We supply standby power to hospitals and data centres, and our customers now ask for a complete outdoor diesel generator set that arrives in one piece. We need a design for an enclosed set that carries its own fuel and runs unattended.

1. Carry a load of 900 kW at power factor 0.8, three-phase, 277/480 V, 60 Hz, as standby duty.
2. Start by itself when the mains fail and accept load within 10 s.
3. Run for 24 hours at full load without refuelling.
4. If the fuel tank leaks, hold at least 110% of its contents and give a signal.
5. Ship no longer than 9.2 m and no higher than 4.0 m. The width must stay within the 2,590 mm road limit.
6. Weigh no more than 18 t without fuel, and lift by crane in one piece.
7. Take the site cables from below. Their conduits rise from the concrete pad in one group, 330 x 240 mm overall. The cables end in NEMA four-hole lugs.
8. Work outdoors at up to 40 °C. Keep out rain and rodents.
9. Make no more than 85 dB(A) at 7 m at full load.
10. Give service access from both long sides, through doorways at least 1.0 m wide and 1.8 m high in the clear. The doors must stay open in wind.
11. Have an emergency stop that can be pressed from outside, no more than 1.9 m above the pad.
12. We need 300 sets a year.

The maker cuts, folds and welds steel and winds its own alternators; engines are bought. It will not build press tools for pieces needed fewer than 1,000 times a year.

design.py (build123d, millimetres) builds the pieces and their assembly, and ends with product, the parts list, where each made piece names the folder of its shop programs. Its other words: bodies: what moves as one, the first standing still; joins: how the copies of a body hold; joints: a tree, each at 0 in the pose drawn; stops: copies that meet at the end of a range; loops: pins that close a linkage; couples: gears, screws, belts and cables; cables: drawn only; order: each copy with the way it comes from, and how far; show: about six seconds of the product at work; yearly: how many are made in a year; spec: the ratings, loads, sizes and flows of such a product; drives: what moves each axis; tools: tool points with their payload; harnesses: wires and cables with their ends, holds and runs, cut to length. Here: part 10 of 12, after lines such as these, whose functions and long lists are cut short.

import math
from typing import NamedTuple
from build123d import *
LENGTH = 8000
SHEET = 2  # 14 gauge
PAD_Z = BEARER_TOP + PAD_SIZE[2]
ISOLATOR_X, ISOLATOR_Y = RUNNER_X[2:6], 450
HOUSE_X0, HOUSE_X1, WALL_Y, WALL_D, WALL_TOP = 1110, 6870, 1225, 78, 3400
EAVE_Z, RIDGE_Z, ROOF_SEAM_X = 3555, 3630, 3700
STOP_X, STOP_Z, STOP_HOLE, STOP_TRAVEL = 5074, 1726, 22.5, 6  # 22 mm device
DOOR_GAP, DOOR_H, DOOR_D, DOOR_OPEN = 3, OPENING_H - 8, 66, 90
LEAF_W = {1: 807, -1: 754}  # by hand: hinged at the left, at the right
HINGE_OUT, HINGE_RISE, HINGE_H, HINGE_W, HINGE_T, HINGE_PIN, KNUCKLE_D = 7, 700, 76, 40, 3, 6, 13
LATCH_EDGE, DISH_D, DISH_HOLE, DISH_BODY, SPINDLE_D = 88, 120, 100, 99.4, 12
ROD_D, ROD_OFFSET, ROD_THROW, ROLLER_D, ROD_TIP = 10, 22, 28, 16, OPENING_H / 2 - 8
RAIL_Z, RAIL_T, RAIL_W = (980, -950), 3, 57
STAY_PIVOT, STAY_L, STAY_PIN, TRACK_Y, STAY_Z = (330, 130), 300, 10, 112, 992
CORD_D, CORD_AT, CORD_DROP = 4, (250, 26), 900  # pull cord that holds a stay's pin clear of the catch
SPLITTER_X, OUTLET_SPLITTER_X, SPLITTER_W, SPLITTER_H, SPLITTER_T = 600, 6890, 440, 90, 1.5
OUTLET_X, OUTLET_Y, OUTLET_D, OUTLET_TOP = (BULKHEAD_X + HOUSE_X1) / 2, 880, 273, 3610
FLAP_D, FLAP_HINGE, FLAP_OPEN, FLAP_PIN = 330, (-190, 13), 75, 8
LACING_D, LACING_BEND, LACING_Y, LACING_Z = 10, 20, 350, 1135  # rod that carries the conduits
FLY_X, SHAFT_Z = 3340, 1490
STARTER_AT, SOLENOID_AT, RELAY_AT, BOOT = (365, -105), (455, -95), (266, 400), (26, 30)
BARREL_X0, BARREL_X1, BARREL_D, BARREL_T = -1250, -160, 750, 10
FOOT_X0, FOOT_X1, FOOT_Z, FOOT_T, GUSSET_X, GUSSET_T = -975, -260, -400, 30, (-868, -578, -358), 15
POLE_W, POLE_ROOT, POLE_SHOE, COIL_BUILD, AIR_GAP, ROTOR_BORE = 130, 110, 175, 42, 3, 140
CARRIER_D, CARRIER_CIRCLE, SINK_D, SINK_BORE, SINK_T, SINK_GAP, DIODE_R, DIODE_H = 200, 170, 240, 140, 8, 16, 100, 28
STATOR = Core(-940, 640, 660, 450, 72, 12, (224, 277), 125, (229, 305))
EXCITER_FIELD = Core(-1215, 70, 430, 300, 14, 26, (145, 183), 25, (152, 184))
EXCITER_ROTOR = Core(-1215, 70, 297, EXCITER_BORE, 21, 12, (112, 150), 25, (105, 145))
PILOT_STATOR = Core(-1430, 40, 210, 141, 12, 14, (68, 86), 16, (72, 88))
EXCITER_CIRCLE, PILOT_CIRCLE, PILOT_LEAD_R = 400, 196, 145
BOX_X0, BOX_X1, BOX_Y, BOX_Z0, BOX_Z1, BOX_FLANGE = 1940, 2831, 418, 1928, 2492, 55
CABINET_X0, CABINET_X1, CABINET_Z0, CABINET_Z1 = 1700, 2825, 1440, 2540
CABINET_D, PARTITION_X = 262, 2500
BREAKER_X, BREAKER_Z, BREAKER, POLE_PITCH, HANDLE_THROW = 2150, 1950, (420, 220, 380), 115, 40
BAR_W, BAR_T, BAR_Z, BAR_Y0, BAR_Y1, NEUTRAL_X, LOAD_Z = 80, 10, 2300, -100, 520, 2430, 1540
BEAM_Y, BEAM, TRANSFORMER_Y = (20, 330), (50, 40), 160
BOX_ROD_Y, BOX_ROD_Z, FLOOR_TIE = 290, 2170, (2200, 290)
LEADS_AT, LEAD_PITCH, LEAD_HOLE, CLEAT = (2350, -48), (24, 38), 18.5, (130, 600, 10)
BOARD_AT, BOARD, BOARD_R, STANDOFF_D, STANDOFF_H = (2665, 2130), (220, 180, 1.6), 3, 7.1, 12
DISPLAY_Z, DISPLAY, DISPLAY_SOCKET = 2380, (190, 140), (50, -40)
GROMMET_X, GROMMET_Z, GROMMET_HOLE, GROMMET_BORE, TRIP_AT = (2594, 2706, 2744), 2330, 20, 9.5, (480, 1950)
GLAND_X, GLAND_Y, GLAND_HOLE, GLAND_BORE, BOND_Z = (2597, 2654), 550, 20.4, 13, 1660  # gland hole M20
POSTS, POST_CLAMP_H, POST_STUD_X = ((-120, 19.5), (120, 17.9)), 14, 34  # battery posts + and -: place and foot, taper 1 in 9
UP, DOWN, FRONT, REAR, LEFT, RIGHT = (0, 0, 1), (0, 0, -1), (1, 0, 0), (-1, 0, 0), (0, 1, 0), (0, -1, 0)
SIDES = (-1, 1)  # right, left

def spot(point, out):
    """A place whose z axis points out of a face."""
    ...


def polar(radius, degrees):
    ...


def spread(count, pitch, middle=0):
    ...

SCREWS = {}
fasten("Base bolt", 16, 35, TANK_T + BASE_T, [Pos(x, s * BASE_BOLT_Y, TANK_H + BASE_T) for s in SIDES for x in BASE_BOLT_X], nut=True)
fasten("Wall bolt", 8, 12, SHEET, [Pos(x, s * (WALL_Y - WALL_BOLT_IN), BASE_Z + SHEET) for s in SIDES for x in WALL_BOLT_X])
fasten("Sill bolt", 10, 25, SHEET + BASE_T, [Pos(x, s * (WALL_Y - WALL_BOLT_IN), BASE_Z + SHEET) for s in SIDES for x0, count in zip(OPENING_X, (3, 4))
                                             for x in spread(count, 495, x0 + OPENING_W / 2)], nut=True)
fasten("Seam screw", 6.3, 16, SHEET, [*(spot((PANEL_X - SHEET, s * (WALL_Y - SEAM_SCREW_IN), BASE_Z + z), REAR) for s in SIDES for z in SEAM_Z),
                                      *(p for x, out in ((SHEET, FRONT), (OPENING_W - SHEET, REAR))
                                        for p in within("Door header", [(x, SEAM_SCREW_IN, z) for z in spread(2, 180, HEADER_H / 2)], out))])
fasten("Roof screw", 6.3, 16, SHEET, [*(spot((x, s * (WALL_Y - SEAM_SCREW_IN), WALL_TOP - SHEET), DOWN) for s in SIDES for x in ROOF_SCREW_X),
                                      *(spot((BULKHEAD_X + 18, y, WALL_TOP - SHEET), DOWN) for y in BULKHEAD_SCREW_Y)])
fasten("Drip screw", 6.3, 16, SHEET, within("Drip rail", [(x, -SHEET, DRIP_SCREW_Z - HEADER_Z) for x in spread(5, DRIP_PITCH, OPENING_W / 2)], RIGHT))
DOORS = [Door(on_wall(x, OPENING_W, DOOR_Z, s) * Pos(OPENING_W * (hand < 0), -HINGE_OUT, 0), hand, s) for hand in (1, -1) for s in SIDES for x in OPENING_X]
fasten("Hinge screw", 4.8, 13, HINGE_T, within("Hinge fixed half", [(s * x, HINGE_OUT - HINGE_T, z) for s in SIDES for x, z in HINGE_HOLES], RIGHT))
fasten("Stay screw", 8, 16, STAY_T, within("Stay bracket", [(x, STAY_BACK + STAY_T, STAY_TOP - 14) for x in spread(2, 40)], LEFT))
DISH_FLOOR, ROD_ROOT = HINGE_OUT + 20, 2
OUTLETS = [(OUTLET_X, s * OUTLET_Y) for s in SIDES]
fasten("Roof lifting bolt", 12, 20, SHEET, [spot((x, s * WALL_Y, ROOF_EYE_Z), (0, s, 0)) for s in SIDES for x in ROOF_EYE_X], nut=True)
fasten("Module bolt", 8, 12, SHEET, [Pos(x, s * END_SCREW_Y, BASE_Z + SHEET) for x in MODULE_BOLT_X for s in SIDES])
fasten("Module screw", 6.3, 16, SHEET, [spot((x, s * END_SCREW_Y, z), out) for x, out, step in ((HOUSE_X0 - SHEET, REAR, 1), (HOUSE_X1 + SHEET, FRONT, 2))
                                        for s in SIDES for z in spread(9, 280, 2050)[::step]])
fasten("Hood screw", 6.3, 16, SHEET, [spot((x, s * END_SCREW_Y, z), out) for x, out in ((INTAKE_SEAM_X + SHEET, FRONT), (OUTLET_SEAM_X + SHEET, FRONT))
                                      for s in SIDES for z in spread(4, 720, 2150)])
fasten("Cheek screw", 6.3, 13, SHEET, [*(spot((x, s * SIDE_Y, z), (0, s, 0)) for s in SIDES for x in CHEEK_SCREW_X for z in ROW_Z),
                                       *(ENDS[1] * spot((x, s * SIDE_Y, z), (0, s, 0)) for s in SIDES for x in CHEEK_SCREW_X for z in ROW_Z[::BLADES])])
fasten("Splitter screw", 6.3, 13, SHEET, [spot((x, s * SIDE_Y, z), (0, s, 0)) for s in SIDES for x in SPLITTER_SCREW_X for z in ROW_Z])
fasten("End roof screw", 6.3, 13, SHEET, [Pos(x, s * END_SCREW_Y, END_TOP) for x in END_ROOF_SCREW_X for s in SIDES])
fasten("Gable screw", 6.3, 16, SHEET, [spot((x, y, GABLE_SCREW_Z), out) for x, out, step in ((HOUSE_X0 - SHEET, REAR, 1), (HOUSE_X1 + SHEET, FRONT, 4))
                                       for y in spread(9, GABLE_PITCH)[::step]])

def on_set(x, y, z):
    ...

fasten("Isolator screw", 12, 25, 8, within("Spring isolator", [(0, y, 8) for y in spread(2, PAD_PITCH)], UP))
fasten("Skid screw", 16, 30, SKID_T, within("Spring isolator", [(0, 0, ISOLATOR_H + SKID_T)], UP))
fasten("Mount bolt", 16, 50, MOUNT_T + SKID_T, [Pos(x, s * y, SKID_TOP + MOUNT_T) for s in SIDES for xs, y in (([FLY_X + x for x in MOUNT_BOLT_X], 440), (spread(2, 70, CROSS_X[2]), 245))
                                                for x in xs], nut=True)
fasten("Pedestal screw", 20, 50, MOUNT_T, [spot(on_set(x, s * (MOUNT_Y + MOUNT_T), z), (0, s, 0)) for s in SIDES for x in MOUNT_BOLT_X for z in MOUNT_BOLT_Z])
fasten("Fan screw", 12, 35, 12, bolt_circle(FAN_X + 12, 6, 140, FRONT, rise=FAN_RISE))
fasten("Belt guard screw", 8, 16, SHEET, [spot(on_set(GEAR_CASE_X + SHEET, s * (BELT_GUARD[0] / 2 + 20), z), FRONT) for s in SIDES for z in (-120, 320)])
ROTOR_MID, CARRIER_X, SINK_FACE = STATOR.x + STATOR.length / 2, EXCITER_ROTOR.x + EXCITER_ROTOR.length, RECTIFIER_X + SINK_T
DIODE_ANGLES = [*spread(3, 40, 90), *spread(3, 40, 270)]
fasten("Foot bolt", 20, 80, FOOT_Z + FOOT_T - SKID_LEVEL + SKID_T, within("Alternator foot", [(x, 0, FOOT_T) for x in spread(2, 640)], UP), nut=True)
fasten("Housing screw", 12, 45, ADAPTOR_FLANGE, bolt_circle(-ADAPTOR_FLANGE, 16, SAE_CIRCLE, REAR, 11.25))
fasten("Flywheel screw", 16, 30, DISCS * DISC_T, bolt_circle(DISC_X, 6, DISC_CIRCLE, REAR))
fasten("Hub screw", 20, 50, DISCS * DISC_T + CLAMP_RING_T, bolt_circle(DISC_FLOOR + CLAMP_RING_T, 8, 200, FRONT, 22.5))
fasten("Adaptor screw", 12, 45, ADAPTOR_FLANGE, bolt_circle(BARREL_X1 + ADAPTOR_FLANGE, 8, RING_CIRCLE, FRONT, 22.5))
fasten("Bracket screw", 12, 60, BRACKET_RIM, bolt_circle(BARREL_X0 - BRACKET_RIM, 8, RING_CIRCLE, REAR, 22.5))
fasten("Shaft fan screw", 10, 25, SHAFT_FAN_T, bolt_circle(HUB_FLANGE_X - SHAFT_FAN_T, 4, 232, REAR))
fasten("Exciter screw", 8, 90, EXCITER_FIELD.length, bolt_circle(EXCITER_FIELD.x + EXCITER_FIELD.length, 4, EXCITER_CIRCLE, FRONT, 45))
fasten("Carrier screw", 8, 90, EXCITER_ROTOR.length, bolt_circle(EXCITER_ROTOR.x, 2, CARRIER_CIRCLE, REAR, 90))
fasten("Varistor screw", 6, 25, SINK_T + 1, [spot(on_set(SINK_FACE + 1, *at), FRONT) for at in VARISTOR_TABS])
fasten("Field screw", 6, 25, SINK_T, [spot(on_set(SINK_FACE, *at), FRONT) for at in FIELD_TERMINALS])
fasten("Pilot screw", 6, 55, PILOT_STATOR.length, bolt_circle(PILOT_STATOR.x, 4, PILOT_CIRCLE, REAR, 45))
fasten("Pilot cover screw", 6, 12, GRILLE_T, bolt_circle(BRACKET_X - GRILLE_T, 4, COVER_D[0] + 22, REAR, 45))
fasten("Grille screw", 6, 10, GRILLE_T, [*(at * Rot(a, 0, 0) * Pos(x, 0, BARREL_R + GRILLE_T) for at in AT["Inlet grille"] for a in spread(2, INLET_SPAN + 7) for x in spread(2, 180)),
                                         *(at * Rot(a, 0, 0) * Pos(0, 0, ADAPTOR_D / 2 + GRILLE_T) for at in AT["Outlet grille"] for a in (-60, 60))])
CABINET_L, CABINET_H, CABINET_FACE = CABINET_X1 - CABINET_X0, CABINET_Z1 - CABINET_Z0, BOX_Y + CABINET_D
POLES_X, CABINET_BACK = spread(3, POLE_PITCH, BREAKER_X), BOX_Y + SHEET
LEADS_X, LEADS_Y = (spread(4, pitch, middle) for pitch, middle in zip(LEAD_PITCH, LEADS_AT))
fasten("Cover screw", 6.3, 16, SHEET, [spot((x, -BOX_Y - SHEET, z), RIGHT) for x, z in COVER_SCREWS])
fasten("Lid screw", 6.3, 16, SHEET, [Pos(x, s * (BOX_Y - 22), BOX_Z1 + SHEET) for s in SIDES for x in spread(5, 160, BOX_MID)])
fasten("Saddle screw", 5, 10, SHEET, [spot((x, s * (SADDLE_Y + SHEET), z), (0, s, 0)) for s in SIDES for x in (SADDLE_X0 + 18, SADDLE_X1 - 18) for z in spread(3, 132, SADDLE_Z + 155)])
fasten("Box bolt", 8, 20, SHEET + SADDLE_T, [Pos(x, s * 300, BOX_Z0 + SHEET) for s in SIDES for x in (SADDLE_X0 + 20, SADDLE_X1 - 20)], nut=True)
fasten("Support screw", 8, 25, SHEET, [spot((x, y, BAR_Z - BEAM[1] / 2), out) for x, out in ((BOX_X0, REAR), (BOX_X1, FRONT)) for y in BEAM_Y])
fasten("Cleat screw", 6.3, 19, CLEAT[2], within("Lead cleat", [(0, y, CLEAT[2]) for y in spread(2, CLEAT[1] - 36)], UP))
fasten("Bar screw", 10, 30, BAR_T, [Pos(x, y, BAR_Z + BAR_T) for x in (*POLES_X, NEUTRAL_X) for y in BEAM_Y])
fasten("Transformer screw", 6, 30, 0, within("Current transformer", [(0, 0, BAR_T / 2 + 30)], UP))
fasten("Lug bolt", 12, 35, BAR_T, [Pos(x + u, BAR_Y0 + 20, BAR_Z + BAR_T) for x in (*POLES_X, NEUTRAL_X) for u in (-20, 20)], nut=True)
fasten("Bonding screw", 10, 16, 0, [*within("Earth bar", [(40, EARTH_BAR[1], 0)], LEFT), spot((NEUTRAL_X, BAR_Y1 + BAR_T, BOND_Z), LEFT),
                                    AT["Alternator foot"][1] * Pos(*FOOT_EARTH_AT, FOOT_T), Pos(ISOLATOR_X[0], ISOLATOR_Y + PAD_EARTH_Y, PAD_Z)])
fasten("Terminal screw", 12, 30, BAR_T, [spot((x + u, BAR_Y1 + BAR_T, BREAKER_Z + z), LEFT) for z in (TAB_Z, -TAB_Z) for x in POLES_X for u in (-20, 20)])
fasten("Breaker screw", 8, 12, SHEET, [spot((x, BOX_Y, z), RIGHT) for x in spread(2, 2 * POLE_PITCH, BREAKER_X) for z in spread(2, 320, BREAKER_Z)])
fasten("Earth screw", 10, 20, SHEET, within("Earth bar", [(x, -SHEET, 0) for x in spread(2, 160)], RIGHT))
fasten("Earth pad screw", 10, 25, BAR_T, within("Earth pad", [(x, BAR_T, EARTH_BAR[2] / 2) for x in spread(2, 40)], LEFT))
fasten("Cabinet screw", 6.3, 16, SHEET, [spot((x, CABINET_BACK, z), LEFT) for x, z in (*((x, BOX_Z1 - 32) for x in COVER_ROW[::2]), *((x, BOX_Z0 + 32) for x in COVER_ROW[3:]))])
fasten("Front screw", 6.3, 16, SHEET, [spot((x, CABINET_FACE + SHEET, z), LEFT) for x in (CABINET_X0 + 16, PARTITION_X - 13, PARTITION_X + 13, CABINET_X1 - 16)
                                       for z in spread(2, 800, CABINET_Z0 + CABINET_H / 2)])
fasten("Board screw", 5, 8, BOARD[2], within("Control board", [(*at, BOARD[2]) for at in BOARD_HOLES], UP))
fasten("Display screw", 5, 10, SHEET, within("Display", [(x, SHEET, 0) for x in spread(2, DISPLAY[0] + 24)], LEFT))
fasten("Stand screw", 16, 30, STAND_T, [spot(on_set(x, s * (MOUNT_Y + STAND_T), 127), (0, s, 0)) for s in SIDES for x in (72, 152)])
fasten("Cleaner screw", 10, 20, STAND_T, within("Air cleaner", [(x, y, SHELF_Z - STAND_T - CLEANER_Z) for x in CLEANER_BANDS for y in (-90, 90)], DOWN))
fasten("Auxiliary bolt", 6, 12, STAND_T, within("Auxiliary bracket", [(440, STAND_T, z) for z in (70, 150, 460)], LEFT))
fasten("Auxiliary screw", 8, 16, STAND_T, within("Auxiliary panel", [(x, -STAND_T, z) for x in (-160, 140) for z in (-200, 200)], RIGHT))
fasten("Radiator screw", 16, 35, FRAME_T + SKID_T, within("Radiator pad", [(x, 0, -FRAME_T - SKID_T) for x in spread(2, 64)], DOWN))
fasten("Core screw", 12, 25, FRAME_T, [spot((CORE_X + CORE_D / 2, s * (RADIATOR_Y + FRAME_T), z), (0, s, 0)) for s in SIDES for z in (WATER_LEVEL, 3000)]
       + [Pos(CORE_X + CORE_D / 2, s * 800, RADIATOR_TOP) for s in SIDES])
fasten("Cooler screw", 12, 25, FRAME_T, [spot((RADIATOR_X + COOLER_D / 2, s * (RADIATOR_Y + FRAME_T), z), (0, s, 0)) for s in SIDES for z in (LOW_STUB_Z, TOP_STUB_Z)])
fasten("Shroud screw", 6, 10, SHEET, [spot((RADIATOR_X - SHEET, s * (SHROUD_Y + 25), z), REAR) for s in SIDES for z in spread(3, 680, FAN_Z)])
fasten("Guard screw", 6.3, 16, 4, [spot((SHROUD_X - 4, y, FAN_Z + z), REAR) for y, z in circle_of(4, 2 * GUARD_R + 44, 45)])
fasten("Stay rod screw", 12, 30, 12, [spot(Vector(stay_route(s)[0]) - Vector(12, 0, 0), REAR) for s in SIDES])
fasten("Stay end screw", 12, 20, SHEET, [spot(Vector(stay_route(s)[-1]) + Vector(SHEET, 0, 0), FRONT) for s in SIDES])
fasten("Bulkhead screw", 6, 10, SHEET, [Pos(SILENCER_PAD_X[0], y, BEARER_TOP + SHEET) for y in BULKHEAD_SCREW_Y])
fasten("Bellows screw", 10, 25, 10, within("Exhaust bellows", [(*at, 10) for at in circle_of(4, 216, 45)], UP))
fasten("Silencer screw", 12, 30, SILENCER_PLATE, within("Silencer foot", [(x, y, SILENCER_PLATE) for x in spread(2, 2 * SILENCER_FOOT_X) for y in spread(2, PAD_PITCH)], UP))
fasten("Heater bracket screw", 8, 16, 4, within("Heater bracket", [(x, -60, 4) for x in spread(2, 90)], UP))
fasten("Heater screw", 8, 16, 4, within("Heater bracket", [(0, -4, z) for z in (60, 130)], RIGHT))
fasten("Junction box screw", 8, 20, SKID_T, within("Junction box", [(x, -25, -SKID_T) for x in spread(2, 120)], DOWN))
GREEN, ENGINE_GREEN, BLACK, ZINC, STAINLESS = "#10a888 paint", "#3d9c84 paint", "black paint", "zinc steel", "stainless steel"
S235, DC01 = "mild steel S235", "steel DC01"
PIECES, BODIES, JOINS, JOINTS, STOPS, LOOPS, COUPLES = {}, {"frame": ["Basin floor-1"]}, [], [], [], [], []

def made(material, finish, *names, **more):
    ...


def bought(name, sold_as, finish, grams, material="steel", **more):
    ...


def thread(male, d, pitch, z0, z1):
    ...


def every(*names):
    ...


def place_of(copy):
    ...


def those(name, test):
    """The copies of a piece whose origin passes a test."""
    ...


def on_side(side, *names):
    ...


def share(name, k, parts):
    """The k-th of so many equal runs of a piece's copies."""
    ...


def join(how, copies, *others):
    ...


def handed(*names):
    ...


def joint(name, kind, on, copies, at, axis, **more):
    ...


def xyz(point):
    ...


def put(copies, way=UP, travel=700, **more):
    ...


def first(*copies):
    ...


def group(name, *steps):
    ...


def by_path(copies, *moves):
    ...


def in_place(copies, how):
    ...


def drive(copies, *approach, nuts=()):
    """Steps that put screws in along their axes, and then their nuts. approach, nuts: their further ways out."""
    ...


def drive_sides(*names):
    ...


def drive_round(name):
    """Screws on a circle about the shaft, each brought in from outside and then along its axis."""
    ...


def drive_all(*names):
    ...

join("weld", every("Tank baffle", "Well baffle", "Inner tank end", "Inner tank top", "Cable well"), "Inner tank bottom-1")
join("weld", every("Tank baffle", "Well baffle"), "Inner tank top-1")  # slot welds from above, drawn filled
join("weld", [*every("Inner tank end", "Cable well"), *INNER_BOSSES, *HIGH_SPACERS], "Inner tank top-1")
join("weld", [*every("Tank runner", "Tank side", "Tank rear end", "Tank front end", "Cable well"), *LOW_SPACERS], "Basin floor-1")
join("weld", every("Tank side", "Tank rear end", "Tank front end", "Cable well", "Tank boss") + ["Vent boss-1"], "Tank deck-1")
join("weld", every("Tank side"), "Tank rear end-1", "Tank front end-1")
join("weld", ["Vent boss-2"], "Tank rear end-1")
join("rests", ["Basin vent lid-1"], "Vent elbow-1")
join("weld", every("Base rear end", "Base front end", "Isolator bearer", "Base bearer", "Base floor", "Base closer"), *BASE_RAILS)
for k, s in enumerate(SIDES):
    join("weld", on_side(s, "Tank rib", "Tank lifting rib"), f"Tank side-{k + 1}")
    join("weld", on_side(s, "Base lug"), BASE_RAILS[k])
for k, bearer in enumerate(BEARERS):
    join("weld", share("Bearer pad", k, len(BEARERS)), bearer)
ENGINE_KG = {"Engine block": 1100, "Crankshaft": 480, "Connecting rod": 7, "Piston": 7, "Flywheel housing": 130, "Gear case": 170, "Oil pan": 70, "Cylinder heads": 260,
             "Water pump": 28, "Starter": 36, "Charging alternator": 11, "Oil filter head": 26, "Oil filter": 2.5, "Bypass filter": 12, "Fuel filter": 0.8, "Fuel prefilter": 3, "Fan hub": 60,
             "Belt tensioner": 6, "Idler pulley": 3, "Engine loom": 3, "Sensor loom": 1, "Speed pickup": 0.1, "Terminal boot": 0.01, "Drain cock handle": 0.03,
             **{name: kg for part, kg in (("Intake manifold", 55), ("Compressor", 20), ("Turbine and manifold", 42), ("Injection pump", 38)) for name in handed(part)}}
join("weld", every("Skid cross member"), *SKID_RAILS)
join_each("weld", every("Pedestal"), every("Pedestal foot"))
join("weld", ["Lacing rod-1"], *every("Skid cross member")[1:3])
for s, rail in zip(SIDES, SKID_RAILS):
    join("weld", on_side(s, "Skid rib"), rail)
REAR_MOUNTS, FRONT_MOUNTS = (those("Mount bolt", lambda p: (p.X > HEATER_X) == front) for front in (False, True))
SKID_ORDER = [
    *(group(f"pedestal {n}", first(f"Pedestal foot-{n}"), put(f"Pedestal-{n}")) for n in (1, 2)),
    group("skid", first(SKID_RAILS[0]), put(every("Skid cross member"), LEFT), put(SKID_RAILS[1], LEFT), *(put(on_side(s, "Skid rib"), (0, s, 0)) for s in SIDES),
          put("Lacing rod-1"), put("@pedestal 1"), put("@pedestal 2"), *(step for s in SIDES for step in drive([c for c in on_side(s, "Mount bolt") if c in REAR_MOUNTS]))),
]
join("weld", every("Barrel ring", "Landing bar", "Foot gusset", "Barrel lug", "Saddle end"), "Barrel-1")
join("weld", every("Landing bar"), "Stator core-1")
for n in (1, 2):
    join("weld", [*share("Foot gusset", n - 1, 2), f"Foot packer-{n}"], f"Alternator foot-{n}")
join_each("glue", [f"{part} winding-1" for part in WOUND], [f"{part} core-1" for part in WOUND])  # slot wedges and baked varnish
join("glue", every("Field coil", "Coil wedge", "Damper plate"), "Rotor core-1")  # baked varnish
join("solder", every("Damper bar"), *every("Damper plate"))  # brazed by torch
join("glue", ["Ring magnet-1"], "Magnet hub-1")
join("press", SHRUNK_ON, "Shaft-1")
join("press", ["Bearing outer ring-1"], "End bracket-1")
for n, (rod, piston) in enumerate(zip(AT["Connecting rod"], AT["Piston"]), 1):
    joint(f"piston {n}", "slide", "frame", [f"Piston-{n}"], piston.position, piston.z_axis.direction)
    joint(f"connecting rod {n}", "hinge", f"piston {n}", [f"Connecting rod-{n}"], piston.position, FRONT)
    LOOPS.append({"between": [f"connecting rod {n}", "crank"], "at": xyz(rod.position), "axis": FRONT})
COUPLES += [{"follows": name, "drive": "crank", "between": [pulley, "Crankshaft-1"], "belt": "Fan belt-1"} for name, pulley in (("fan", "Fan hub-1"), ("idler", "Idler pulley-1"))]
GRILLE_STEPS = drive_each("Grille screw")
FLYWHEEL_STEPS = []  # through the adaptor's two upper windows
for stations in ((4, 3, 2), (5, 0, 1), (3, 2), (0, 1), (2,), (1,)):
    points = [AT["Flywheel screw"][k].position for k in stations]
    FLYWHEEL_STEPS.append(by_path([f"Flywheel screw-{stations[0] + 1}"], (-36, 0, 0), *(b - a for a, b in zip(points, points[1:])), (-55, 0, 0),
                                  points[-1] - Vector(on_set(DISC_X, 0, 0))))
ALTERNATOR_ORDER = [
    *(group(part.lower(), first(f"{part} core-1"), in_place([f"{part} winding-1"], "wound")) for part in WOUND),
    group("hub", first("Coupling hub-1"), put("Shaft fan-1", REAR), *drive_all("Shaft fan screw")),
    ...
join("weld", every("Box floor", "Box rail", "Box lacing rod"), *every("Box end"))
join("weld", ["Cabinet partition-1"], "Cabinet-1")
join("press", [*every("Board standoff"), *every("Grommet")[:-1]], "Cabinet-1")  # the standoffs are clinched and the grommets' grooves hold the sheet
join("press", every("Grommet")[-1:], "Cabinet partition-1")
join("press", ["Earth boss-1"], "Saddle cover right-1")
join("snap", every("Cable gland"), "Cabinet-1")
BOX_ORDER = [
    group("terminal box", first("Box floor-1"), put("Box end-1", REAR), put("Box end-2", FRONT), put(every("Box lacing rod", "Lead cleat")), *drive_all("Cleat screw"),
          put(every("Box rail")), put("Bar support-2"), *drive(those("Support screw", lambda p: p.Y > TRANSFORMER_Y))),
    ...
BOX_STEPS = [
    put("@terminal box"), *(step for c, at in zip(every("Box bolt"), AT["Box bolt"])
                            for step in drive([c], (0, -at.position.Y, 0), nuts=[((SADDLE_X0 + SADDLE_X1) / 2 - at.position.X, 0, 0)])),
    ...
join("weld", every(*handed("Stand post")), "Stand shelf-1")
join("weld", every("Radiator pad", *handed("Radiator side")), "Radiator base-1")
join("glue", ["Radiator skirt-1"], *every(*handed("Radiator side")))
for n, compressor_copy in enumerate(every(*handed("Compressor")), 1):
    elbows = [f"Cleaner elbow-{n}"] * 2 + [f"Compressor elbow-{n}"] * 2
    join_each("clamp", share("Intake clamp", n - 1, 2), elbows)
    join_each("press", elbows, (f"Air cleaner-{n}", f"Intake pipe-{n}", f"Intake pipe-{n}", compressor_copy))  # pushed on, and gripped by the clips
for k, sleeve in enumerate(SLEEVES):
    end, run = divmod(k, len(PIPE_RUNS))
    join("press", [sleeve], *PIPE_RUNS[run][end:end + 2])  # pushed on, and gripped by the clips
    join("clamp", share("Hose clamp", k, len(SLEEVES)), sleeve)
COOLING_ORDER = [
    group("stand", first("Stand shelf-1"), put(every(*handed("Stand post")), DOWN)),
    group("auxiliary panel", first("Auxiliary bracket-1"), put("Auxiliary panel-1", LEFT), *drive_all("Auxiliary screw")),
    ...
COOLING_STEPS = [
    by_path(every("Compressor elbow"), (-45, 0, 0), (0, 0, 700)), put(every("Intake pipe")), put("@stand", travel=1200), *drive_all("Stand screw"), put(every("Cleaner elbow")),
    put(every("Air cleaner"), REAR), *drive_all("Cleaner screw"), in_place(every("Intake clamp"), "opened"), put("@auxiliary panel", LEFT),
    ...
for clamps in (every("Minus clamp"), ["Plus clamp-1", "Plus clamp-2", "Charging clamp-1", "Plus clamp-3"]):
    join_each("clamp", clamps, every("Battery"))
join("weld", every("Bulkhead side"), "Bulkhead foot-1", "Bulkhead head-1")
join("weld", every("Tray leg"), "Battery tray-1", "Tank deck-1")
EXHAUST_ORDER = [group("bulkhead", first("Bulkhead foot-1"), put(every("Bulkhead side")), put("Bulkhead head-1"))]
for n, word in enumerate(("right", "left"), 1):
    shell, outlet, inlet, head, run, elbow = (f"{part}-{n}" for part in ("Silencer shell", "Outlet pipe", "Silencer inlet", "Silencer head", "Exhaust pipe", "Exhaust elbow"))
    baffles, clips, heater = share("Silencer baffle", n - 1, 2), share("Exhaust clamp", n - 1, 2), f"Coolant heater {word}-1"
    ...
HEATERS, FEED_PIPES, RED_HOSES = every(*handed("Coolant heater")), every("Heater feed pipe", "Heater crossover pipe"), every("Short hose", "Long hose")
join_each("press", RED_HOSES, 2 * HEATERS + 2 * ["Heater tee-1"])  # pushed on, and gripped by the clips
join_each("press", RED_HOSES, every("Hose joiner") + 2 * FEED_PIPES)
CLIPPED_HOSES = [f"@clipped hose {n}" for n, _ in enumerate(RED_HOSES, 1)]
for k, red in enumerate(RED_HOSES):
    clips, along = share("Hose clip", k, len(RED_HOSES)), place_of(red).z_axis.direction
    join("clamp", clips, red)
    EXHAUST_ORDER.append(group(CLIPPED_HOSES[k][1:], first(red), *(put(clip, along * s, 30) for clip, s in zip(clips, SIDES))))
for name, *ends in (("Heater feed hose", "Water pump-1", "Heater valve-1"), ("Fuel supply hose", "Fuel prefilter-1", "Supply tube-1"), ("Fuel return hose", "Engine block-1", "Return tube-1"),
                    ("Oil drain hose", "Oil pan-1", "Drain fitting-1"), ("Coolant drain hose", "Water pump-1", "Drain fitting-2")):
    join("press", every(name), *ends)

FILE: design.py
SET_ORDER = [
    *SKID_ORDER, *ALTERNATOR_ORDER, *BOX_ORDER, *COOLING_ORDER, *EXHAUST_ORDER,
    group("heater feed", first("Heater tee-1"), put("Heater valve-1"), put(CLIPPED_HOSES[4], DOWN), put(CLIPPED_HOSES[5], FRONT), put(FEED_PIPES[0], DOWN)),
    group("open set", first("@skid"), put(every(*ENGINE_KG), travel=1200), *drive(FRONT_MOUNTS), *drive_all("Pedestal screw"), put("@alternator", REAR, 1200),
          *drive_round("Housing screw"), *FLYWHEEL_STEPS, *drive_sides("Foot bolt"), put("Outlet grille-1"), *GRILLE_STEPS[8:10], *BOX_STEPS,
          *(put(f"@heater {n}", (0, s, 0)) for n, s in enumerate(SIDES, 1)), *drive_sides("Heater bracket screw"), *(put(c, FRONT, 50) for c in CLIPPED_HOSES[2:4]),
          by_path(["@heater feed"], (40, 0, 0), (0, -400, 0)), by_path(FEED_PIPES[1:], (40, 0, 0)), put("Junction box-1", LEFT), *drive_all("Junction box screw"),
          *(by_path([c], (0, 0, 45), (0, 300 * s, 0)) for copies in (CLIPPED_HOSES, every("Hose joiner")) for c, s in zip(copies, SIDES)),
          *COOLING_STEPS, in_place(every(*handed("Heater hose"), "Heater feed hose"), "threaded"), put(every("Exhaust bellows")), *drive_all("Bellows screw")),
    put(every("Tray leg", "Spring isolator")), put("Battery tray-1"), *drive_all("Isolator screw"), *drive(["Bonding screw-4"]), put("@open set", travel=2700),
    *(step for s in SIDES for step in drive(on_side(s, "Skid screw"), (0, 0, 60), (0, 900 * s, 0))),
    put(every("Drain fitting"), RIGHT), in_place(every("Fuel supply hose", "Fuel return hose", "Oil drain hose", "Coolant drain hose"), "threaded"),
    put("Breaker cover-1", LEFT), put("@control cover", LEFT), *drive_all("Front screw"),
    *(by_path(every(name), (0, 0, 80), (0, 700, 0)) for name in ("Battery", "Battery clamp bar")),
    put(every("Plus clamp", "Charging clamp", "Minus clamp"), UP, 40), put("Charger fuse-1", UP, 20), put(every("Battery rod"), UP, 260), put(every("Battery nut"), DOWN, 20),
]
EXHAUST_STEPS = [
    put("@exhaust 1"), put("@exhaust 2"), by_path(["@bulkhead"], (150, 0, 0), (0, 0, 2800)), *drive_all("Bulkhead screw"),
    put("@silencer 1", travel=2800), put("@silencer 2", travel=2800), *drive_all("Silencer screw"), in_place(every("Exhaust clamp"), "opened"),
]

# ---------------------------------------------------------------- enclosure

JAMBS = ("Rear jamb right", "Rear jamb left", "Front jamb right", "Front jamb left")
made(DC01, GREEN, *JAMBS, "Door post", "Door header", "Rear sill", "Front sill", "Wall panel", "Drip rail", "Wide leaf", "Narrow leaf",
     "Wide leaf rail", "Narrow leaf rail", *handed("Rear roof", "Front roof"), "Gable", "Rafter", "Intake roof", "Discharge roof", "Louvre cheek", "Louvre blade",
     "Splitter tray", "Rodent screen", *(f"{end} {part} {side}" for end in ("Intake", "Discharge") for part in ("hood", "box") for side in ("right", "left")))
made(S235, GREEN, "Lifting plate", "Stay bar")
made("foam", "#55574f plastic", "Jamb lining", "Header lining", "Wide leaf lining", "Narrow leaf lining", "Splitter core")
made("ceramic fibre board", "#55574f plastic", "Wall lining", "Roof lining")
for name, hand in (("Wide leaf seal", 1), ("Narrow leaf seal", -1)):
    bought(name, f"EPDM sponge seal 12 x 14, joined to a frame {LEAF_W[hand]} x {DOOR_H}", "black rubber", 350, "foam")
bought("Hole plug", "snap-in hole plug 22.5", "black plastic", 4, "PA6")
HINGE, LATCH, STAY, CAP, STOP = ("stainless surface hinge 76 x 80", "locking three-point latch with T handle and rack rods", "door stay 10 x 300 with bracket and pull cord",
                                 "exhaust rain cap 10 inch with clamp collar", "emergency stop button 22 mm, 24 V, IP66")
bought("Hinge fixed half", HINGE, STAINLESS, 110, "stainless steel 304")
bought("Hinge moving half", HINGE, STAINLESS, 95, "stainless steel 304")
DISH_THREAD = {"d": DISH_HOLE, "pitch": 2, "from": [0, HINGE_OUT + SHEET, 0], "to": [0, HINGE_OUT + SHEET + 10, 0]}
bought("Latch case", LATCH, BLACK, 650, "zinc", threads=[{**DISH_THREAD, "male": True, "to": [0, DISH_FLOOR + 4, 0]}])
bought("Latch ring", "ring nut M100 x 2", ZINC, 150, "zinc", threads=[{**DISH_THREAD, "male": False}])
bought("Latch handle", LATCH, BLACK, 220, "zinc")
bought("Latch rod", LATCH, BLACK, 650)
bought("Stay bracket", STAY, ZINC, 220)
bought("Stay arm", STAY, ZINC, 130)
bought("Rain cap collar", CAP, BLACK, 550)
bought("Rain cap flap", CAP, BLACK, 950)
bought("Stop switch", STOP, "yellow plastic", 70, "PA6", threads=thread(True, 22, 1.5, 0, -14))
bought("Stop switch ring", "ring nut M22 x 1.5", "black plastic", 4, "PA6", threads=thread(False, 22, 1.5, -SHEET, -SHEET - 8))
bought("Stop button", STOP, "red plastic", 15, "PA6")

HOUSE_ORDER, CORDS = [], []
for k, door in enumerate(DOORS):
    n, inward, outward = k + 1, (0, -door.side, 0), (0, door.side, 0)
    leaf, slab, seal = (every(f"Wide {part}", f"Narrow {part}")[k] for part in ("leaf", "leaf lining", "leaf seal"))
    rails = every("Wide leaf rail", "Narrow leaf rail")[2 * k:2 * k + 2]
    fixed, moving, rods, screws = (share(piece, k, len(DOORS)) for piece in ("Hinge fixed half", "Hinge moving half", "Latch rod", "Hinge screw"))
    case, ring, handle, arm = f"Latch case-{n}", f"Latch ring-{n}", f"Latch handle-{n}", f"Stay arm-{n}"
    wide_open = {f"latch {k % 4 + 1}": 90, f"door {k % 4 + 1}": DOOR_OPEN} if door.hand < 0 else {}
    join("weld", rails, leaf)
    join("glue", [slab, seal], leaf)
    joint(f"door {n}", "hinge", "frame", [leaf, slab, seal, case, ring, *rails, *moving, *screws[2:4], *screws[6:]], door.at.position, (0, 0, -door.hand),
          range=[0, DOOR_OPEN], after={f"latch {n}": 90, **wide_open}, holds_by="hand")  # free until the catch in its rail holds it open
    joint(f"latch {n}", "hinge", f"door {n}", [handle], door.latch.position, inward, range=[0, 90], holds_by=[handle, case])
    joint(f"stay {n}", "hinge", "frame", [arm], door.pivot.position, UP)
    for rod, word, way in zip(rods, ("upper", "lower"), (DOWN, UP)):
        joint(f"{word} rod {n}", "slide", f"door {n}", [rod], place_of(rod).position, way, range=[0, ROD_THROW])
        COUPLES.append({"follows": f"{word} rod {n}", "drive": f"latch {n}", "ratio": ROD_THROW / 90, "between": [rod, handle], "unit": True})
    LOOPS.append({"between": [f"door {n}", f"stay {n}"], "type": "slot", "at": list((door.stay * Pos(STAY_L, 0, RAIL_Z[0] - STAY_Z - RAIL_T / 2)).position), "axis": UP, "along": FRONT})
    reach, aside = CORD_AT[0], door.hand * CORD_AT[1]
    cord = (((25, door.hand * (STAY_PIN + CORD_D) / 2, 0), FRONT), ((reach - 80, aside, 0), FRONT), ((reach, aside, -100), DOWN), ((reach, aside, -CORD_DROP), DOWN))
    CORDS.append({"d": CORD_D, "finish": "white plastic", "through": [[f"stay {n}", xyz(at.position), xyz(at.z_axis.direction)] for at in (door.stay * spot(*p) for p in cord)]})
    STOPS += [{"joint": f"door {n}", "at": 0, "between": [seal, f"Door header-{k % 4 + 1}"]}, {"joint": f"door {n}", "at": DOOR_OPEN, "between": [rails[0], arm]}]
    HOUSE_ORDER.append(group(f"leaf {n}", first(leaf), put(rails, inward), put([slab, seal], inward), put([case, handle], outward), put(ring, inward),
                             put(rods[0], UP, 1100), put(rods[1], DOWN, 1100)))

for header, bar in zip(every("Door header"), every("Stay bar")):
    join("weld", [bar], header)
    HOUSE_ORDER.append(group(header, first(header), put(bar, place_of(header).y_axis.direction)))
UPRIGHTS = {s: [f"Rear jamb {word}-1", *on_side(s, "Door post"), f"Front jamb {word}-1"] for s, word in zip(SIDES, ("right", "left"))}
for k, s in enumerate(SIDES):
    outward = (0, s, 0)
    backs = [*UPRIGHTS[s][::2], *on_side(s, "Wall panel", "Wall panel", "Door header")]
    JOINS += [[slab, back, "glue"] for slab, back in zip(on_side(s, "Jamb lining", "Wall lining", "Header lining"), backs)]
    HOUSE_ORDER += [  # the locked leaves are stood on the sills, and the headers close the frames over them
        put(on_side(s, "Rear sill", "Front sill")), *drive(on_side(s, "Sill bolt"), (0, -80 * s, 0)), put(UPRIGHTS[s], travel=2700), put(on_side(s, "Wall panel"), outward),
        *drive(on_side(s, "Wall bolt"), (0, -80 * s, 0)), *(put(f"@leaf {n}", travel=2600) for n, door in enumerate(DOORS, 1) if door.side == s),
        *(put("@" + header) for header in on_side(s, "Door header")), *drive(on_side(s, "Seam screw"), (0, -130 * s, 0)),
        put(on_side(s, "Hinge fixed half", "Hinge moving half", "Drip rail"), outward), *drive(on_side(s, "Hinge screw")), *drive(on_side(s, "Drip screw")),
        by_path(on_side(s, "Stay bracket", "Stay arm"), (0, 0, 15), (0, -60 * s, 0), (0, 0, 700)), *drive(on_side(s, "Stay screw")),
    ]

REAR_BOWS, FRONT_BOWS = ["Gable-1", *every("Rafter")[:2]], [*every("Rafter")[2:], "Gable-2"]
for part, bows, front in (("Rear roof", REAR_BOWS, False), ("Front roof", FRONT_BOWS, True)):
    halves = every(*handed(part))
    join("weld", bows, *halves)
    join("weld", halves[:1], halves[1])
    for s, half in zip(SIDES, halves):
        join("glue", those("Roof lining", lambda p: (p.X > ROOF_SEAM_X) == front and p.Y * s > 0), half)
join("glue", ["Rafter-1"], FRONT_BOWS[0])  # seam sealant, which is cut to lift the rear roof off
join("snap", ["Hole plug-1"], "Front jamb right-1")
HOUSE_ORDER += [
    group("rear roof", first("Rear roof right-1"), put("Rear roof left-1", LEFT), put(REAR_BOWS, REAR, 2700), *drive_all("Roof lifting bolt"), put(share("Roof lining", 0, 2), DOWN)),
    group("front roof", first("Front roof right-1"), put("Front roof left-1", LEFT), put(FRONT_BOWS, FRONT, 3300), put(share("Roof lining", 1, 2), DOWN)),
    *(put(slabs, (0, -s, 0), 120) for s in SIDES for slabs in (on_side(s, "Jamb lining", "Header lining"), *on_side(s, "Wall lining"))), *EXHAUST_STEPS,
    put("@front roof"), put("@rear roof"), *(step for s in SIDES for step in drive(on_side(s, "Roof screw"), (0, -80 * s, 0))),
    put("Hole plug-1", RIGHT), put(["Stop switch-1", "Stop button-1"], LEFT), put("Stop switch ring-1", RIGHT, 150),
]

for k, (end, out) in enumerate((("Intake", REAR), ("Discharge", FRONT))):
    boxes, hoods = ([f"{end} {part} {word}-1" for word in ("right", "left")] for part in ("box", "hood"))
    mine = {n: those(n, lambda p: (p.X > LENGTH / 2) == k) for n in (
        "Splitter tray", "Splitter core", "Louvre blade", "Cheek screw", "Hood screw", "End roof screw", "Module bolt", "Module screw", "Gable screw")}
    trays, blades, cheeks = mine["Splitter tray"], mine["Louvre blade"], share("Louvre cheek", k, 2)[::1 - 2 * k]
    plates = list(zip(share("Lifting plate", k, 2), hoods if k else boxes))
    join("weld", blades, *cheeks)
    JOINS += [[core, tray, "glue"] for core, tray in zip(mine["Splitter core"], trays)] + [[*pair, "weld"] for pair in plates]
    screens = share("Rodent screen", k, 2)
    join("weld", trays, *screens, *boxes * k)  # spot welds
    HOUSE_ORDER += [group(side, first(side), put(plate, (0, s, 0))) for (plate, side), s in zip(plates, SIDES)]
    boxes, hoods = ([("@" if c in dict(plates).values() else "") + c for c in pair] for pair in (boxes, hoods))
    HOUSE_ORDER += [
        group(f"{end} louvre", first(cheeks[0]), put(blades, LEFT), put(cheeks[1], LEFT)),
        group(f"{end} splitters", first(screens[0]), put(trays, REAR), put(screens[1], FRONT)),
        group(f"{end} module", first(boxes[0]), put(f"@{end} splitters", LEFT), put(boxes[1], LEFT), *([] if k else drive_all("Splitter screw")),
              by_path(mine["Splitter core"], (0, 0, SPLITTER_H + 5), (-SPLITTER_W - 200, 0, 0)), put(hoods, out), *drive(mine["Hood screw"]),
              put(f"@{end} louvre", out), *drive(mine["Cheek screw"]), put(f"{end} roof-1"), *drive(mine["End roof screw"])),
        put(f"@{end} module", out, 1300), *drive(mine["Gable screw"]),
        *(step for n in ("Module bolt", "Module screw") for s in SIDES for step in drive([c for c in on_side(s, n) if c in mine[n]])),
    ]

joint("stop button", "slide", "frame", ["Stop button-1"], (STOP_X, WALL_Y, STOP_Z), RIGHT, range=[0, STOP_TRAVEL], holds_by=["Stop button-1", "Stop switch-1"])
for n, (x, y) in enumerate(OUTLETS, 1):
    joint(f"rain cap {n}", "hinge", "frame", [f"Rain cap flap-{n}"], (x, y + FLAP_HINGE[0], OUTLET_TOP + FLAP_HINGE[1]), FRONT, range=[0, FLAP_OPEN], holds_by="load")
    join("clamp", [f"Rain cap collar-{n}"], f"Outlet pipe-{n}")
HOUSE_ORDER.append(put(every("Rain cap collar", "Rain cap flap")))

# ================================================================ wiring

HARNESSES = []


def plug(ref):
    """A screw-terminal plug on the control board."""
    return {"board": "Control board-1", "ref": ref, "fitted_in_place": True, "keyed": "coding pins"}


def lead(copy, at, out, by="lead", **more):
    return {"on": copy, "by": by, "at": xyz(at), "out": xyz(out), **more}


def lug(copy, d, at, out, axis):
    return lead(copy, at, out, f"ring M{d}", row=xyz(axis))


def lug_under(copy, out, palm=0):
    """A cable lug under a screw's head or under its nut. palm."""
    at, screw = place_of(copy), copy.replace(" nut", "")
    return lug(screw, SCREWS[screw.rpartition("-")[0]].d, at.position + Vector(out) * palm, out, at.z_axis.direction)


def tie(copy, at, along=FRONT):
    return {"tie": copy, "at": xyz(at), "along": xyz(along)}


def mount(copy, at, along):
    """A self-adhesive mount."""
    return {"by": "tape", "on": copy, "at": xyz(at), "along": xyz(Vector(along).normalized())}


def fork(at, along):
    return {"at": xyz(at), "along": xyz(along)}


def led(*stations, **more):
    """A run that the fitter bends along its points, which give its length."""
    via = [item for s in stations for item in ([s, 0] if isinstance(s, str) else [xyz(s)])]
    return {"via": via[:-1], "dressed": True, **more}


def hung(start, length, *stations):
    """A run that hangs free in its cut length."""
    return [start, length, *map(xyz, stations[:-1]), stations[-1]]


def harness(name, after, ends, runs, **more):
    HARNESSES.append({"name": name, "after": after, "ends": ends, "runs": runs, **more})


def cable(kind, d, start, end, *cores):
    return {"kind": kind, "d": d, "from": start, "to": end, "cores": [[net, str(a), str(b), colour, amps] for net, a, b, colour, amps in cores]}


def mains_wires(mm2, start, end, circuit, amps):
    return [[net, f"{start}.{n}", f"{end}.{n}", f"{mm2} mm2 600 V {colour}", load]
            for n, (net, colour, load) in enumerate(((f"{circuit} L1", "black", amps), (f"{circuit} L2", "red", amps), ("PE", "green-yellow", 0)), 1)]


def about_shaft(x, radius, degrees):
    return on_set(x, *polar(radius, degrees))


# ---------------------------------------------------------------- rotor: exciter, rectifier and the four field coils in series

FIELD_AMPS, COIL_FACE, COIL_R, COIL_TAIL = 115, STATOR.x - 20 - COIL_BUILD, (POLE_ROOT + POLE_SHOE) / 2, 12
ARMATURE_FACE, ARMATURE_R, DIODE_TAG = CARRIER_X + EXCITER_ROTOR.overhang, 133, SINK_FACE + DIODE_H - 5


def coil_tail(degrees):
    """A field coil's end at this angle, and the point in front of it."""
    coil = round((degrees - 90) / 90) % 4 + 1
    return lead(f"Field coil-{coil}", about_shaft(COIL_FACE, COIL_R, degrees), REAR), about_shaft(COIL_FACE - 40, COIL_R, degrees)


for k, (diode, a) in enumerate(zip(every("Forward diode", "Reverse diode"), DIODE_ANGLES)):
    harness(f"Exciter lead {k + 1}", "Carrier screw-1",
            {"coil": lead("Exciter rotor winding-1", about_shaft(ARMATURE_FACE, ARMATURE_R, a), FRONT),
             "diode": lead(diode, about_shaft(DIODE_TAG, DIODE_R + 3, a), (0, *polar(1, a)), "solder")},
            [led("coil", about_shaft(DIODE_TAG, ARMATURE_R, a), "diode")], wires=[[f"EXCITER {k % 3 + 1}", "coil.1", "diode.1", "16 mm2 silicone white", 66]])
for k, a in enumerate((90, 0, 270), 1):
    (start, out), (end, back) = coil_tail(a - COIL_TAIL), coil_tail(a - 90 + COIL_TAIL)
    harness(f"Pole link {k}", "@exciter", {"a": start, "b": end}, [led("a", out, back, "b")], wires=[[f"POLE LINK {k}", "a.1", "b.1", "25 mm2 silicone white", FIELD_AMPS]])
for screw, pole, colour, a, to in zip(every("Field screw"), "+-", ("red", "black"), spread(2, 40, 180), (90 + COIL_TAIL, 180 - COIL_TAIL)):
    end, back = coil_tail(to)
    harness(f"Field lead {pole}", "@exciter", {"sink": lug_under(screw, (0, *polar(1, a))), "coil": end},
            [led("sink", about_shaft(SINK_FACE + 5, 150, a), back, "coil")], wires=[[f"MAIN FIELD {pole}", "sink.1", "coil.1", f"25 mm2 silicone {colour}", FIELD_AMPS]])

# ---------------------------------------------------------------- terminal box and cabinet

RATED_AMPS = 1503
PHASES = {"U": "brown", "V": "orange", "W": "yellow", "N": "grey"}
BOX_WIRED, PLUG_ROOM_Y, TOP_PLUGS_Z = "Lug bolt nut-1", 500, BOARD_AT[1] + 78


def on_box_rod(places, y=0, z=0):
    return {f"tie {n}": tie("Box lacing rod-1", (x, BOX_ROD_Y + y, BOX_ROD_Z + z)) for n, x in enumerate(places, 1)}


def in_grommet(n):
    return {"grommet": {"by": f"Grommet-{n}", "at": xyz(place_of(f"Grommet-{n}").position), "along": list(LEFT)}}


def to_board(x, y):
    """From the terminal box through a grommet to the plug below it."""
    return (x, y, GROMMET_Z), "grommet", (x, PLUG_ROOM_Y, GROMMET_Z), (x, PLUG_ROOM_Y, TOP_PLUGS_Z), "board"


for k, (x, (phase, colour)) in enumerate(zip(LEADS_X, PHASES.items())):
    for n, (y, copy) in enumerate(zip(LEADS_Y, [*share("Lug bolt", k, 4), *share("Lug bolt nut", k, 4)])):
        at, back = (place_of(copy) * Pos(0, 0, 10)).position, y - 205
        harness(f"Stator lead {phase}{n + 1}", BOX_WIRED,
                {"coil": lead("Stator winding-1", (x, y, SHAFT_Z + math.sqrt(STATOR.ends_r[1] ** 2 - y ** 2)), UP),
                 "bar": {**lug_under(copy, RIGHT, 8), "mm2": 150, "amps": 400, "fitted_in_place": True}},
                [led("coil", "cleat", (x, y, BOX_Z0 + 55 + 15 * k), (at.X, back, BAR_Z - 115), (at.X, back, at.Z), "bar")],
                holds={"cleat": {"by": "Lead cleat-1", "at": [x, y, BOX_Z0 + SHEET + CLEAT[2] / 2], "along": list(UP)}},
                wires=[[phase, "coil.1", "bar.1", f"150 mm2 silicone 600 V {colour}", round(RATED_AMPS / len(LEADS_Y))]])

PILOT_TAIL_X, FIELD_TAIL_X, FLOOR_RUN_X, ON_FLOOR = PILOT_STATOR.x + PILOT_STATOR.length + 8, CARRIER_X + 12, FLOOR_TIE[0], BOX_Z0 + SHEET + 4.5
CORE_TOP, PAIR_X = EXCITER_FIELD.outside / 2 + 3.5, BARREL_X0 - 20
PILOT_PAIR = {"by": "Superseal 3", "at": xyz(on_set(PAIR_X, 0, 205)), "row": list(LEFT), "fitted_in_place": True}
harness("Pilot leads", "Pilot screw-1",
        {"coil": lead("Pilot stator winding-1", on_set(PILOT_TAIL_X, 0, PILOT_STATOR.ends_r[1]), UP, row=LEFT),
         "pair": {**PILOT_PAIR, "out": list(DOWN), "mates": "Excitation.pilot", "after": BOX_WIRED}},
        [led("coil", on_set(PILOT_TAIL_X, 0, PILOT_LEAD_R), on_set(PAIR_X, 0, PILOT_LEAD_R), "pair", cover="sleeve")],
        wires=[[f"PMG{n}", f"coil.{n}", f"pair.{n}", "1.5 mm2 silicone white", 3] for n in (1, 2, 3)])
ties = on_box_rod(spread(3, 150, 2400), y=9.5)

harness("Excitation", BOX_WIRED,
        {"pilot": {**PILOT_PAIR, "out": list(UP), "mates": "Pilot leads.pair"},
         "field": lead("Exciter field winding-1", on_set(FIELD_TAIL_X, 0, EXCITER_FIELD.ends_r[1]), UP, row=LEFT), "board": plug("J1")},
        [led("pilot", on_set(PAIR_X, 0, 270), on_set(EXCITER_FIELD.x, 0, CORE_TOP), "core", (FLOOR_RUN_X, 0, SHAFT_Z + CORE_TOP), "fork"),
         led("field", "fork"),
         led("fork", (FLOOR_RUN_X, 0, BOX_Z0 - 40), (FLOOR_RUN_X, 240, ON_FLOOR), "floor", (FLOOR_RUN_X, 335, ON_FLOOR), (FLOOR_RUN_X, BOX_ROD_Y + 14, BOX_ROD_Z), *ties,
             (GROMMET_X[0], BOX_ROD_Y + 10, BOX_ROD_Z), (GROMMET_X[0], 378, BOX_ROD_Z), *to_board(GROMMET_X[0], 378), cover="braid")],
        holds={"core": {"by": "glue", "on": "Exciter field core-1", "at": xyz(on_set(CARRIER_X - 35, 0, CORE_TOP)), "along": list(FRONT)}, "fork": fork(on_set(FIELD_TAIL_X, 0, 300), UP),
               "floor": tie("Box floor-1", (*FLOOR_TIE, ON_FLOOR), LEFT), **ties, **in_grommet(1)},
        wires=[*([f"PMG{n}", f"pilot.{n}", f"board.{n}", "1.5 mm2 silicone white", 3] for n in (1, 2, 3)),
               ["FIELD_P", "board.4", "field.1", "1.5 mm2 silicone red", 4], ["FIELD_N", "board.5", "field.2", "1.5 mm2 silicone black", 4]])

ties = on_box_rod([x + 95 for x in (*POLES_X, NEUTRAL_X)] + [GROMMET_X[1] - 40], z=9)
harness("Voltage sensing", BOX_WIRED, {**{phase: lug_under(screw, FRONT) for phase, screw in zip(PHASES, every("Bar screw")[1::2])}, "board": plug("J2")},
        [*(led(phase, (x + 57, BEAM_Y[1], BAR_Z + BAR_T + 3), (x + 57, BOX_ROD_Y, BAR_Z + BAR_T + 3), (x + 57, BOX_ROD_Y, BOX_ROD_Z + 13), to)
           for phase, x, to in zip(PHASES, (*POLES_X, NEUTRAL_X), ties)),
         led(*ties, (GROMMET_X[1], BOX_ROD_Y, BOX_ROD_Z + 9), *to_board(GROMMET_X[1], BOX_ROD_Y), cover="braid")],
        holds={**ties, **in_grommet(2)}, wires=[[phase, f"{phase}.1", f"board.{n}", f"1 mm2 600 V {colour}", 0.01] for n, (phase, colour) in enumerate(PHASES.items(), 1)])

ties = on_box_rod([x + 40 for x in (*POLES_X, NEUTRAL_X)] + [GROMMET_X[2] - 50], z=-10)
harness("Current sensing", BOX_WIRED,
        {**{phase: lead(copy, place_of(copy).position - (0, 0, 34), DOWN, row=FRONT) for phase, copy in zip(PHASES, every("Current transformer"))}, "board": plug("J3")},
        [*(led(phase, (x, TRANSFORMER_Y, BOX_ROD_Z - 15), (x, BOX_ROD_Y, BOX_ROD_Z - 15), to) for phase, x, to in zip(PHASES, POLES_X, ties)),
         led(*ties, (GROMMET_X[2], BOX_ROD_Y, BOX_ROD_Z - 10), (GROMMET_X[2], 378, BOX_ROD_Z - 10), *to_board(GROMMET_X[2], 378), cover="braid")],
        holds={**ties, **in_grommet(3)},
        wires=[wire for n, phase in enumerate("UVW", 1) for wire in ([f"CT{n}", f"{phase}.1", f"board.{2 * n - 1}", f"1 mm2 600 V {PHASES[phase]}", 3.8],
                                                                     ["MID", f"{phase}.2", f"board.{2 * n}", "1 mm2 600 V white", 3.8])])

DISPLAY_PLUG = (BOARD_AT[0] + DISPLAY_SOCKET[0], DISPLAY_Z + DISPLAY_SOCKET[1])
harness("Display", BOX_WIRED, {"board": plug("J4"), "display": lead("Display-1", (DISPLAY_PLUG[0], CABINET_FACE - 45, DISPLAY_PLUG[1]), RIGHT, "pluggable 5.08 4", row=FRONT)},
        [hung("board", 575, (BOARD_AT[0] + 84, 570, BOARD_AT[1] + 18), (BOARD_AT[0] - 60, 570, TOP_PLUGS_Z), (DISPLAY_PLUG[0], 555, DISPLAY_PLUG[1]), "display")],
        cables=[cable("4x0.5 screened cable", 6.2, "board", "display", ("+24V", 1, 1, "red", 0.2), ("GND", 2, 2, "black", 0.2), ("CANH", 3, 3, "yellow", 0.05), ("CANL", 4, 4, "green", 0.05))])
harness("Breaker trip", BOX_WIRED, {"board": plug("J7"), "coil": lead("Breaker-1", (BREAKER_X + BREAKER[0] / 2, *TRIP_AT), FRONT, row=UP)},
        [led("board", (BOARD_AT[0] - 85, TRIP_AT[0], BOARD_AT[1] + 6), (PARTITION_X + 58, TRIP_AT[0], BOARD_AT[1] - 40), (PARTITION_X + 58, *TRIP_AT), "coil", cover="sleeve")],
        wires=[["TRIP", "board.1", "coil.1", "1 mm2 600 V red", 1], ["GND", "board.2", "coil.2", "1 mm2 600 V black", 1]])

# ---------------------------------------------------------------- earth: neutral, alternator frame, base

for name, after, (start, out), (end, back), points in (
        ("Neutral bond", BOX_WIRED, ("Bonding screw-1", (0.8, 0, 0.6)), ("Bonding screw-2", REAR), [(1960, 452, 1607), (2335, 452, 1607), (2345, 540, BOND_Z)]),
        ("Frame bond", BOX_WIRED, ("Earth screw-2", (0.8, 0, -0.6)), ("Bonding screw-3", (-0.8, 0.6, 0)), [(2110, 405, 1390), (2300, 560, 1160), (2425, 550, 1130)]),
        ("Base bond", "Skid screw-5", ("Bonding screw-3", LEFT), ("Bonding screw-4", LEFT), [(2545, 700, 1130), (ISOLATOR_X[0], 700, PAD_Z + 12)])):
    harness(name, after, {"a": lug_under(start, out), "b": lug_under(end, back)}, [led("a", *points, "b")], wires=[["PE", "a.1", "b.1", "120 mm2 flex green-yellow"]])

# ---------------------------------------------------------------- engine: control, starting and charging at 24 V


def on_rod(x, y=0, z=0):
    return tie("Lacing rod-1", (x, LACING_Y + y, LACING_Z + z))


def through_gland(n):
    return {"by": f"Cable gland-{n}", "at": [GLAND_X[n - 1], GLAND_Y, CABINET_Z0 - 15], "along": list(DOWN)}


def down_cabinet(n):
    """The holds from a plug of the board down the cabinet's back and out through a gland, and the way through them."""
    x, y = GLAND_X[n - 1], CABINET_BACK + 7.5
    holds = {**{f"back {m}": mount("Cabinet-1", (x, y, z), DOWN) for m, z in enumerate((1850, 1680), 1)}, "gland": through_gland(n)}
    return holds, ("board", (x, GLAND_Y - 20, LOW_PLUGS_Z), (x, GLAND_Y - 20, 1990), (x, y, 1890), "back 1", "back 2", (x, y, 1640), (x, GLAND_Y, 1500), "gland")


def starter_lug(stud, rise, out):
    return lug("Starter-1", 12, on_set(stud[0] + rise, *stud[1:]), out, FRONT)


def post_lug(copy, side, out):
    return lug(copy, 10, place_of(copy).position + (side * POST_STUD_X, 0, POST_CLAMP_H), out, UP)


def ahead(end, distance, rise=0):
    """The point so far out from an end, and so far off the face under its lug."""
    return Vector(end["at"]) + Vector(end["out"]) * distance + Vector(end.get("row", UP)) * rise


SET_WIRED, LOW_PLUGS_Z, RISER_X = "Junction box screw-1", BOARD_AT[1] - 78, 3680
ON_FOOT, ON_SOLENOID = (ISOLATOR_Y + 52.5, SHAFT_Z + FOOT_Z + FOOT_T / 2), SOLENOID_AT[0] + 47.5
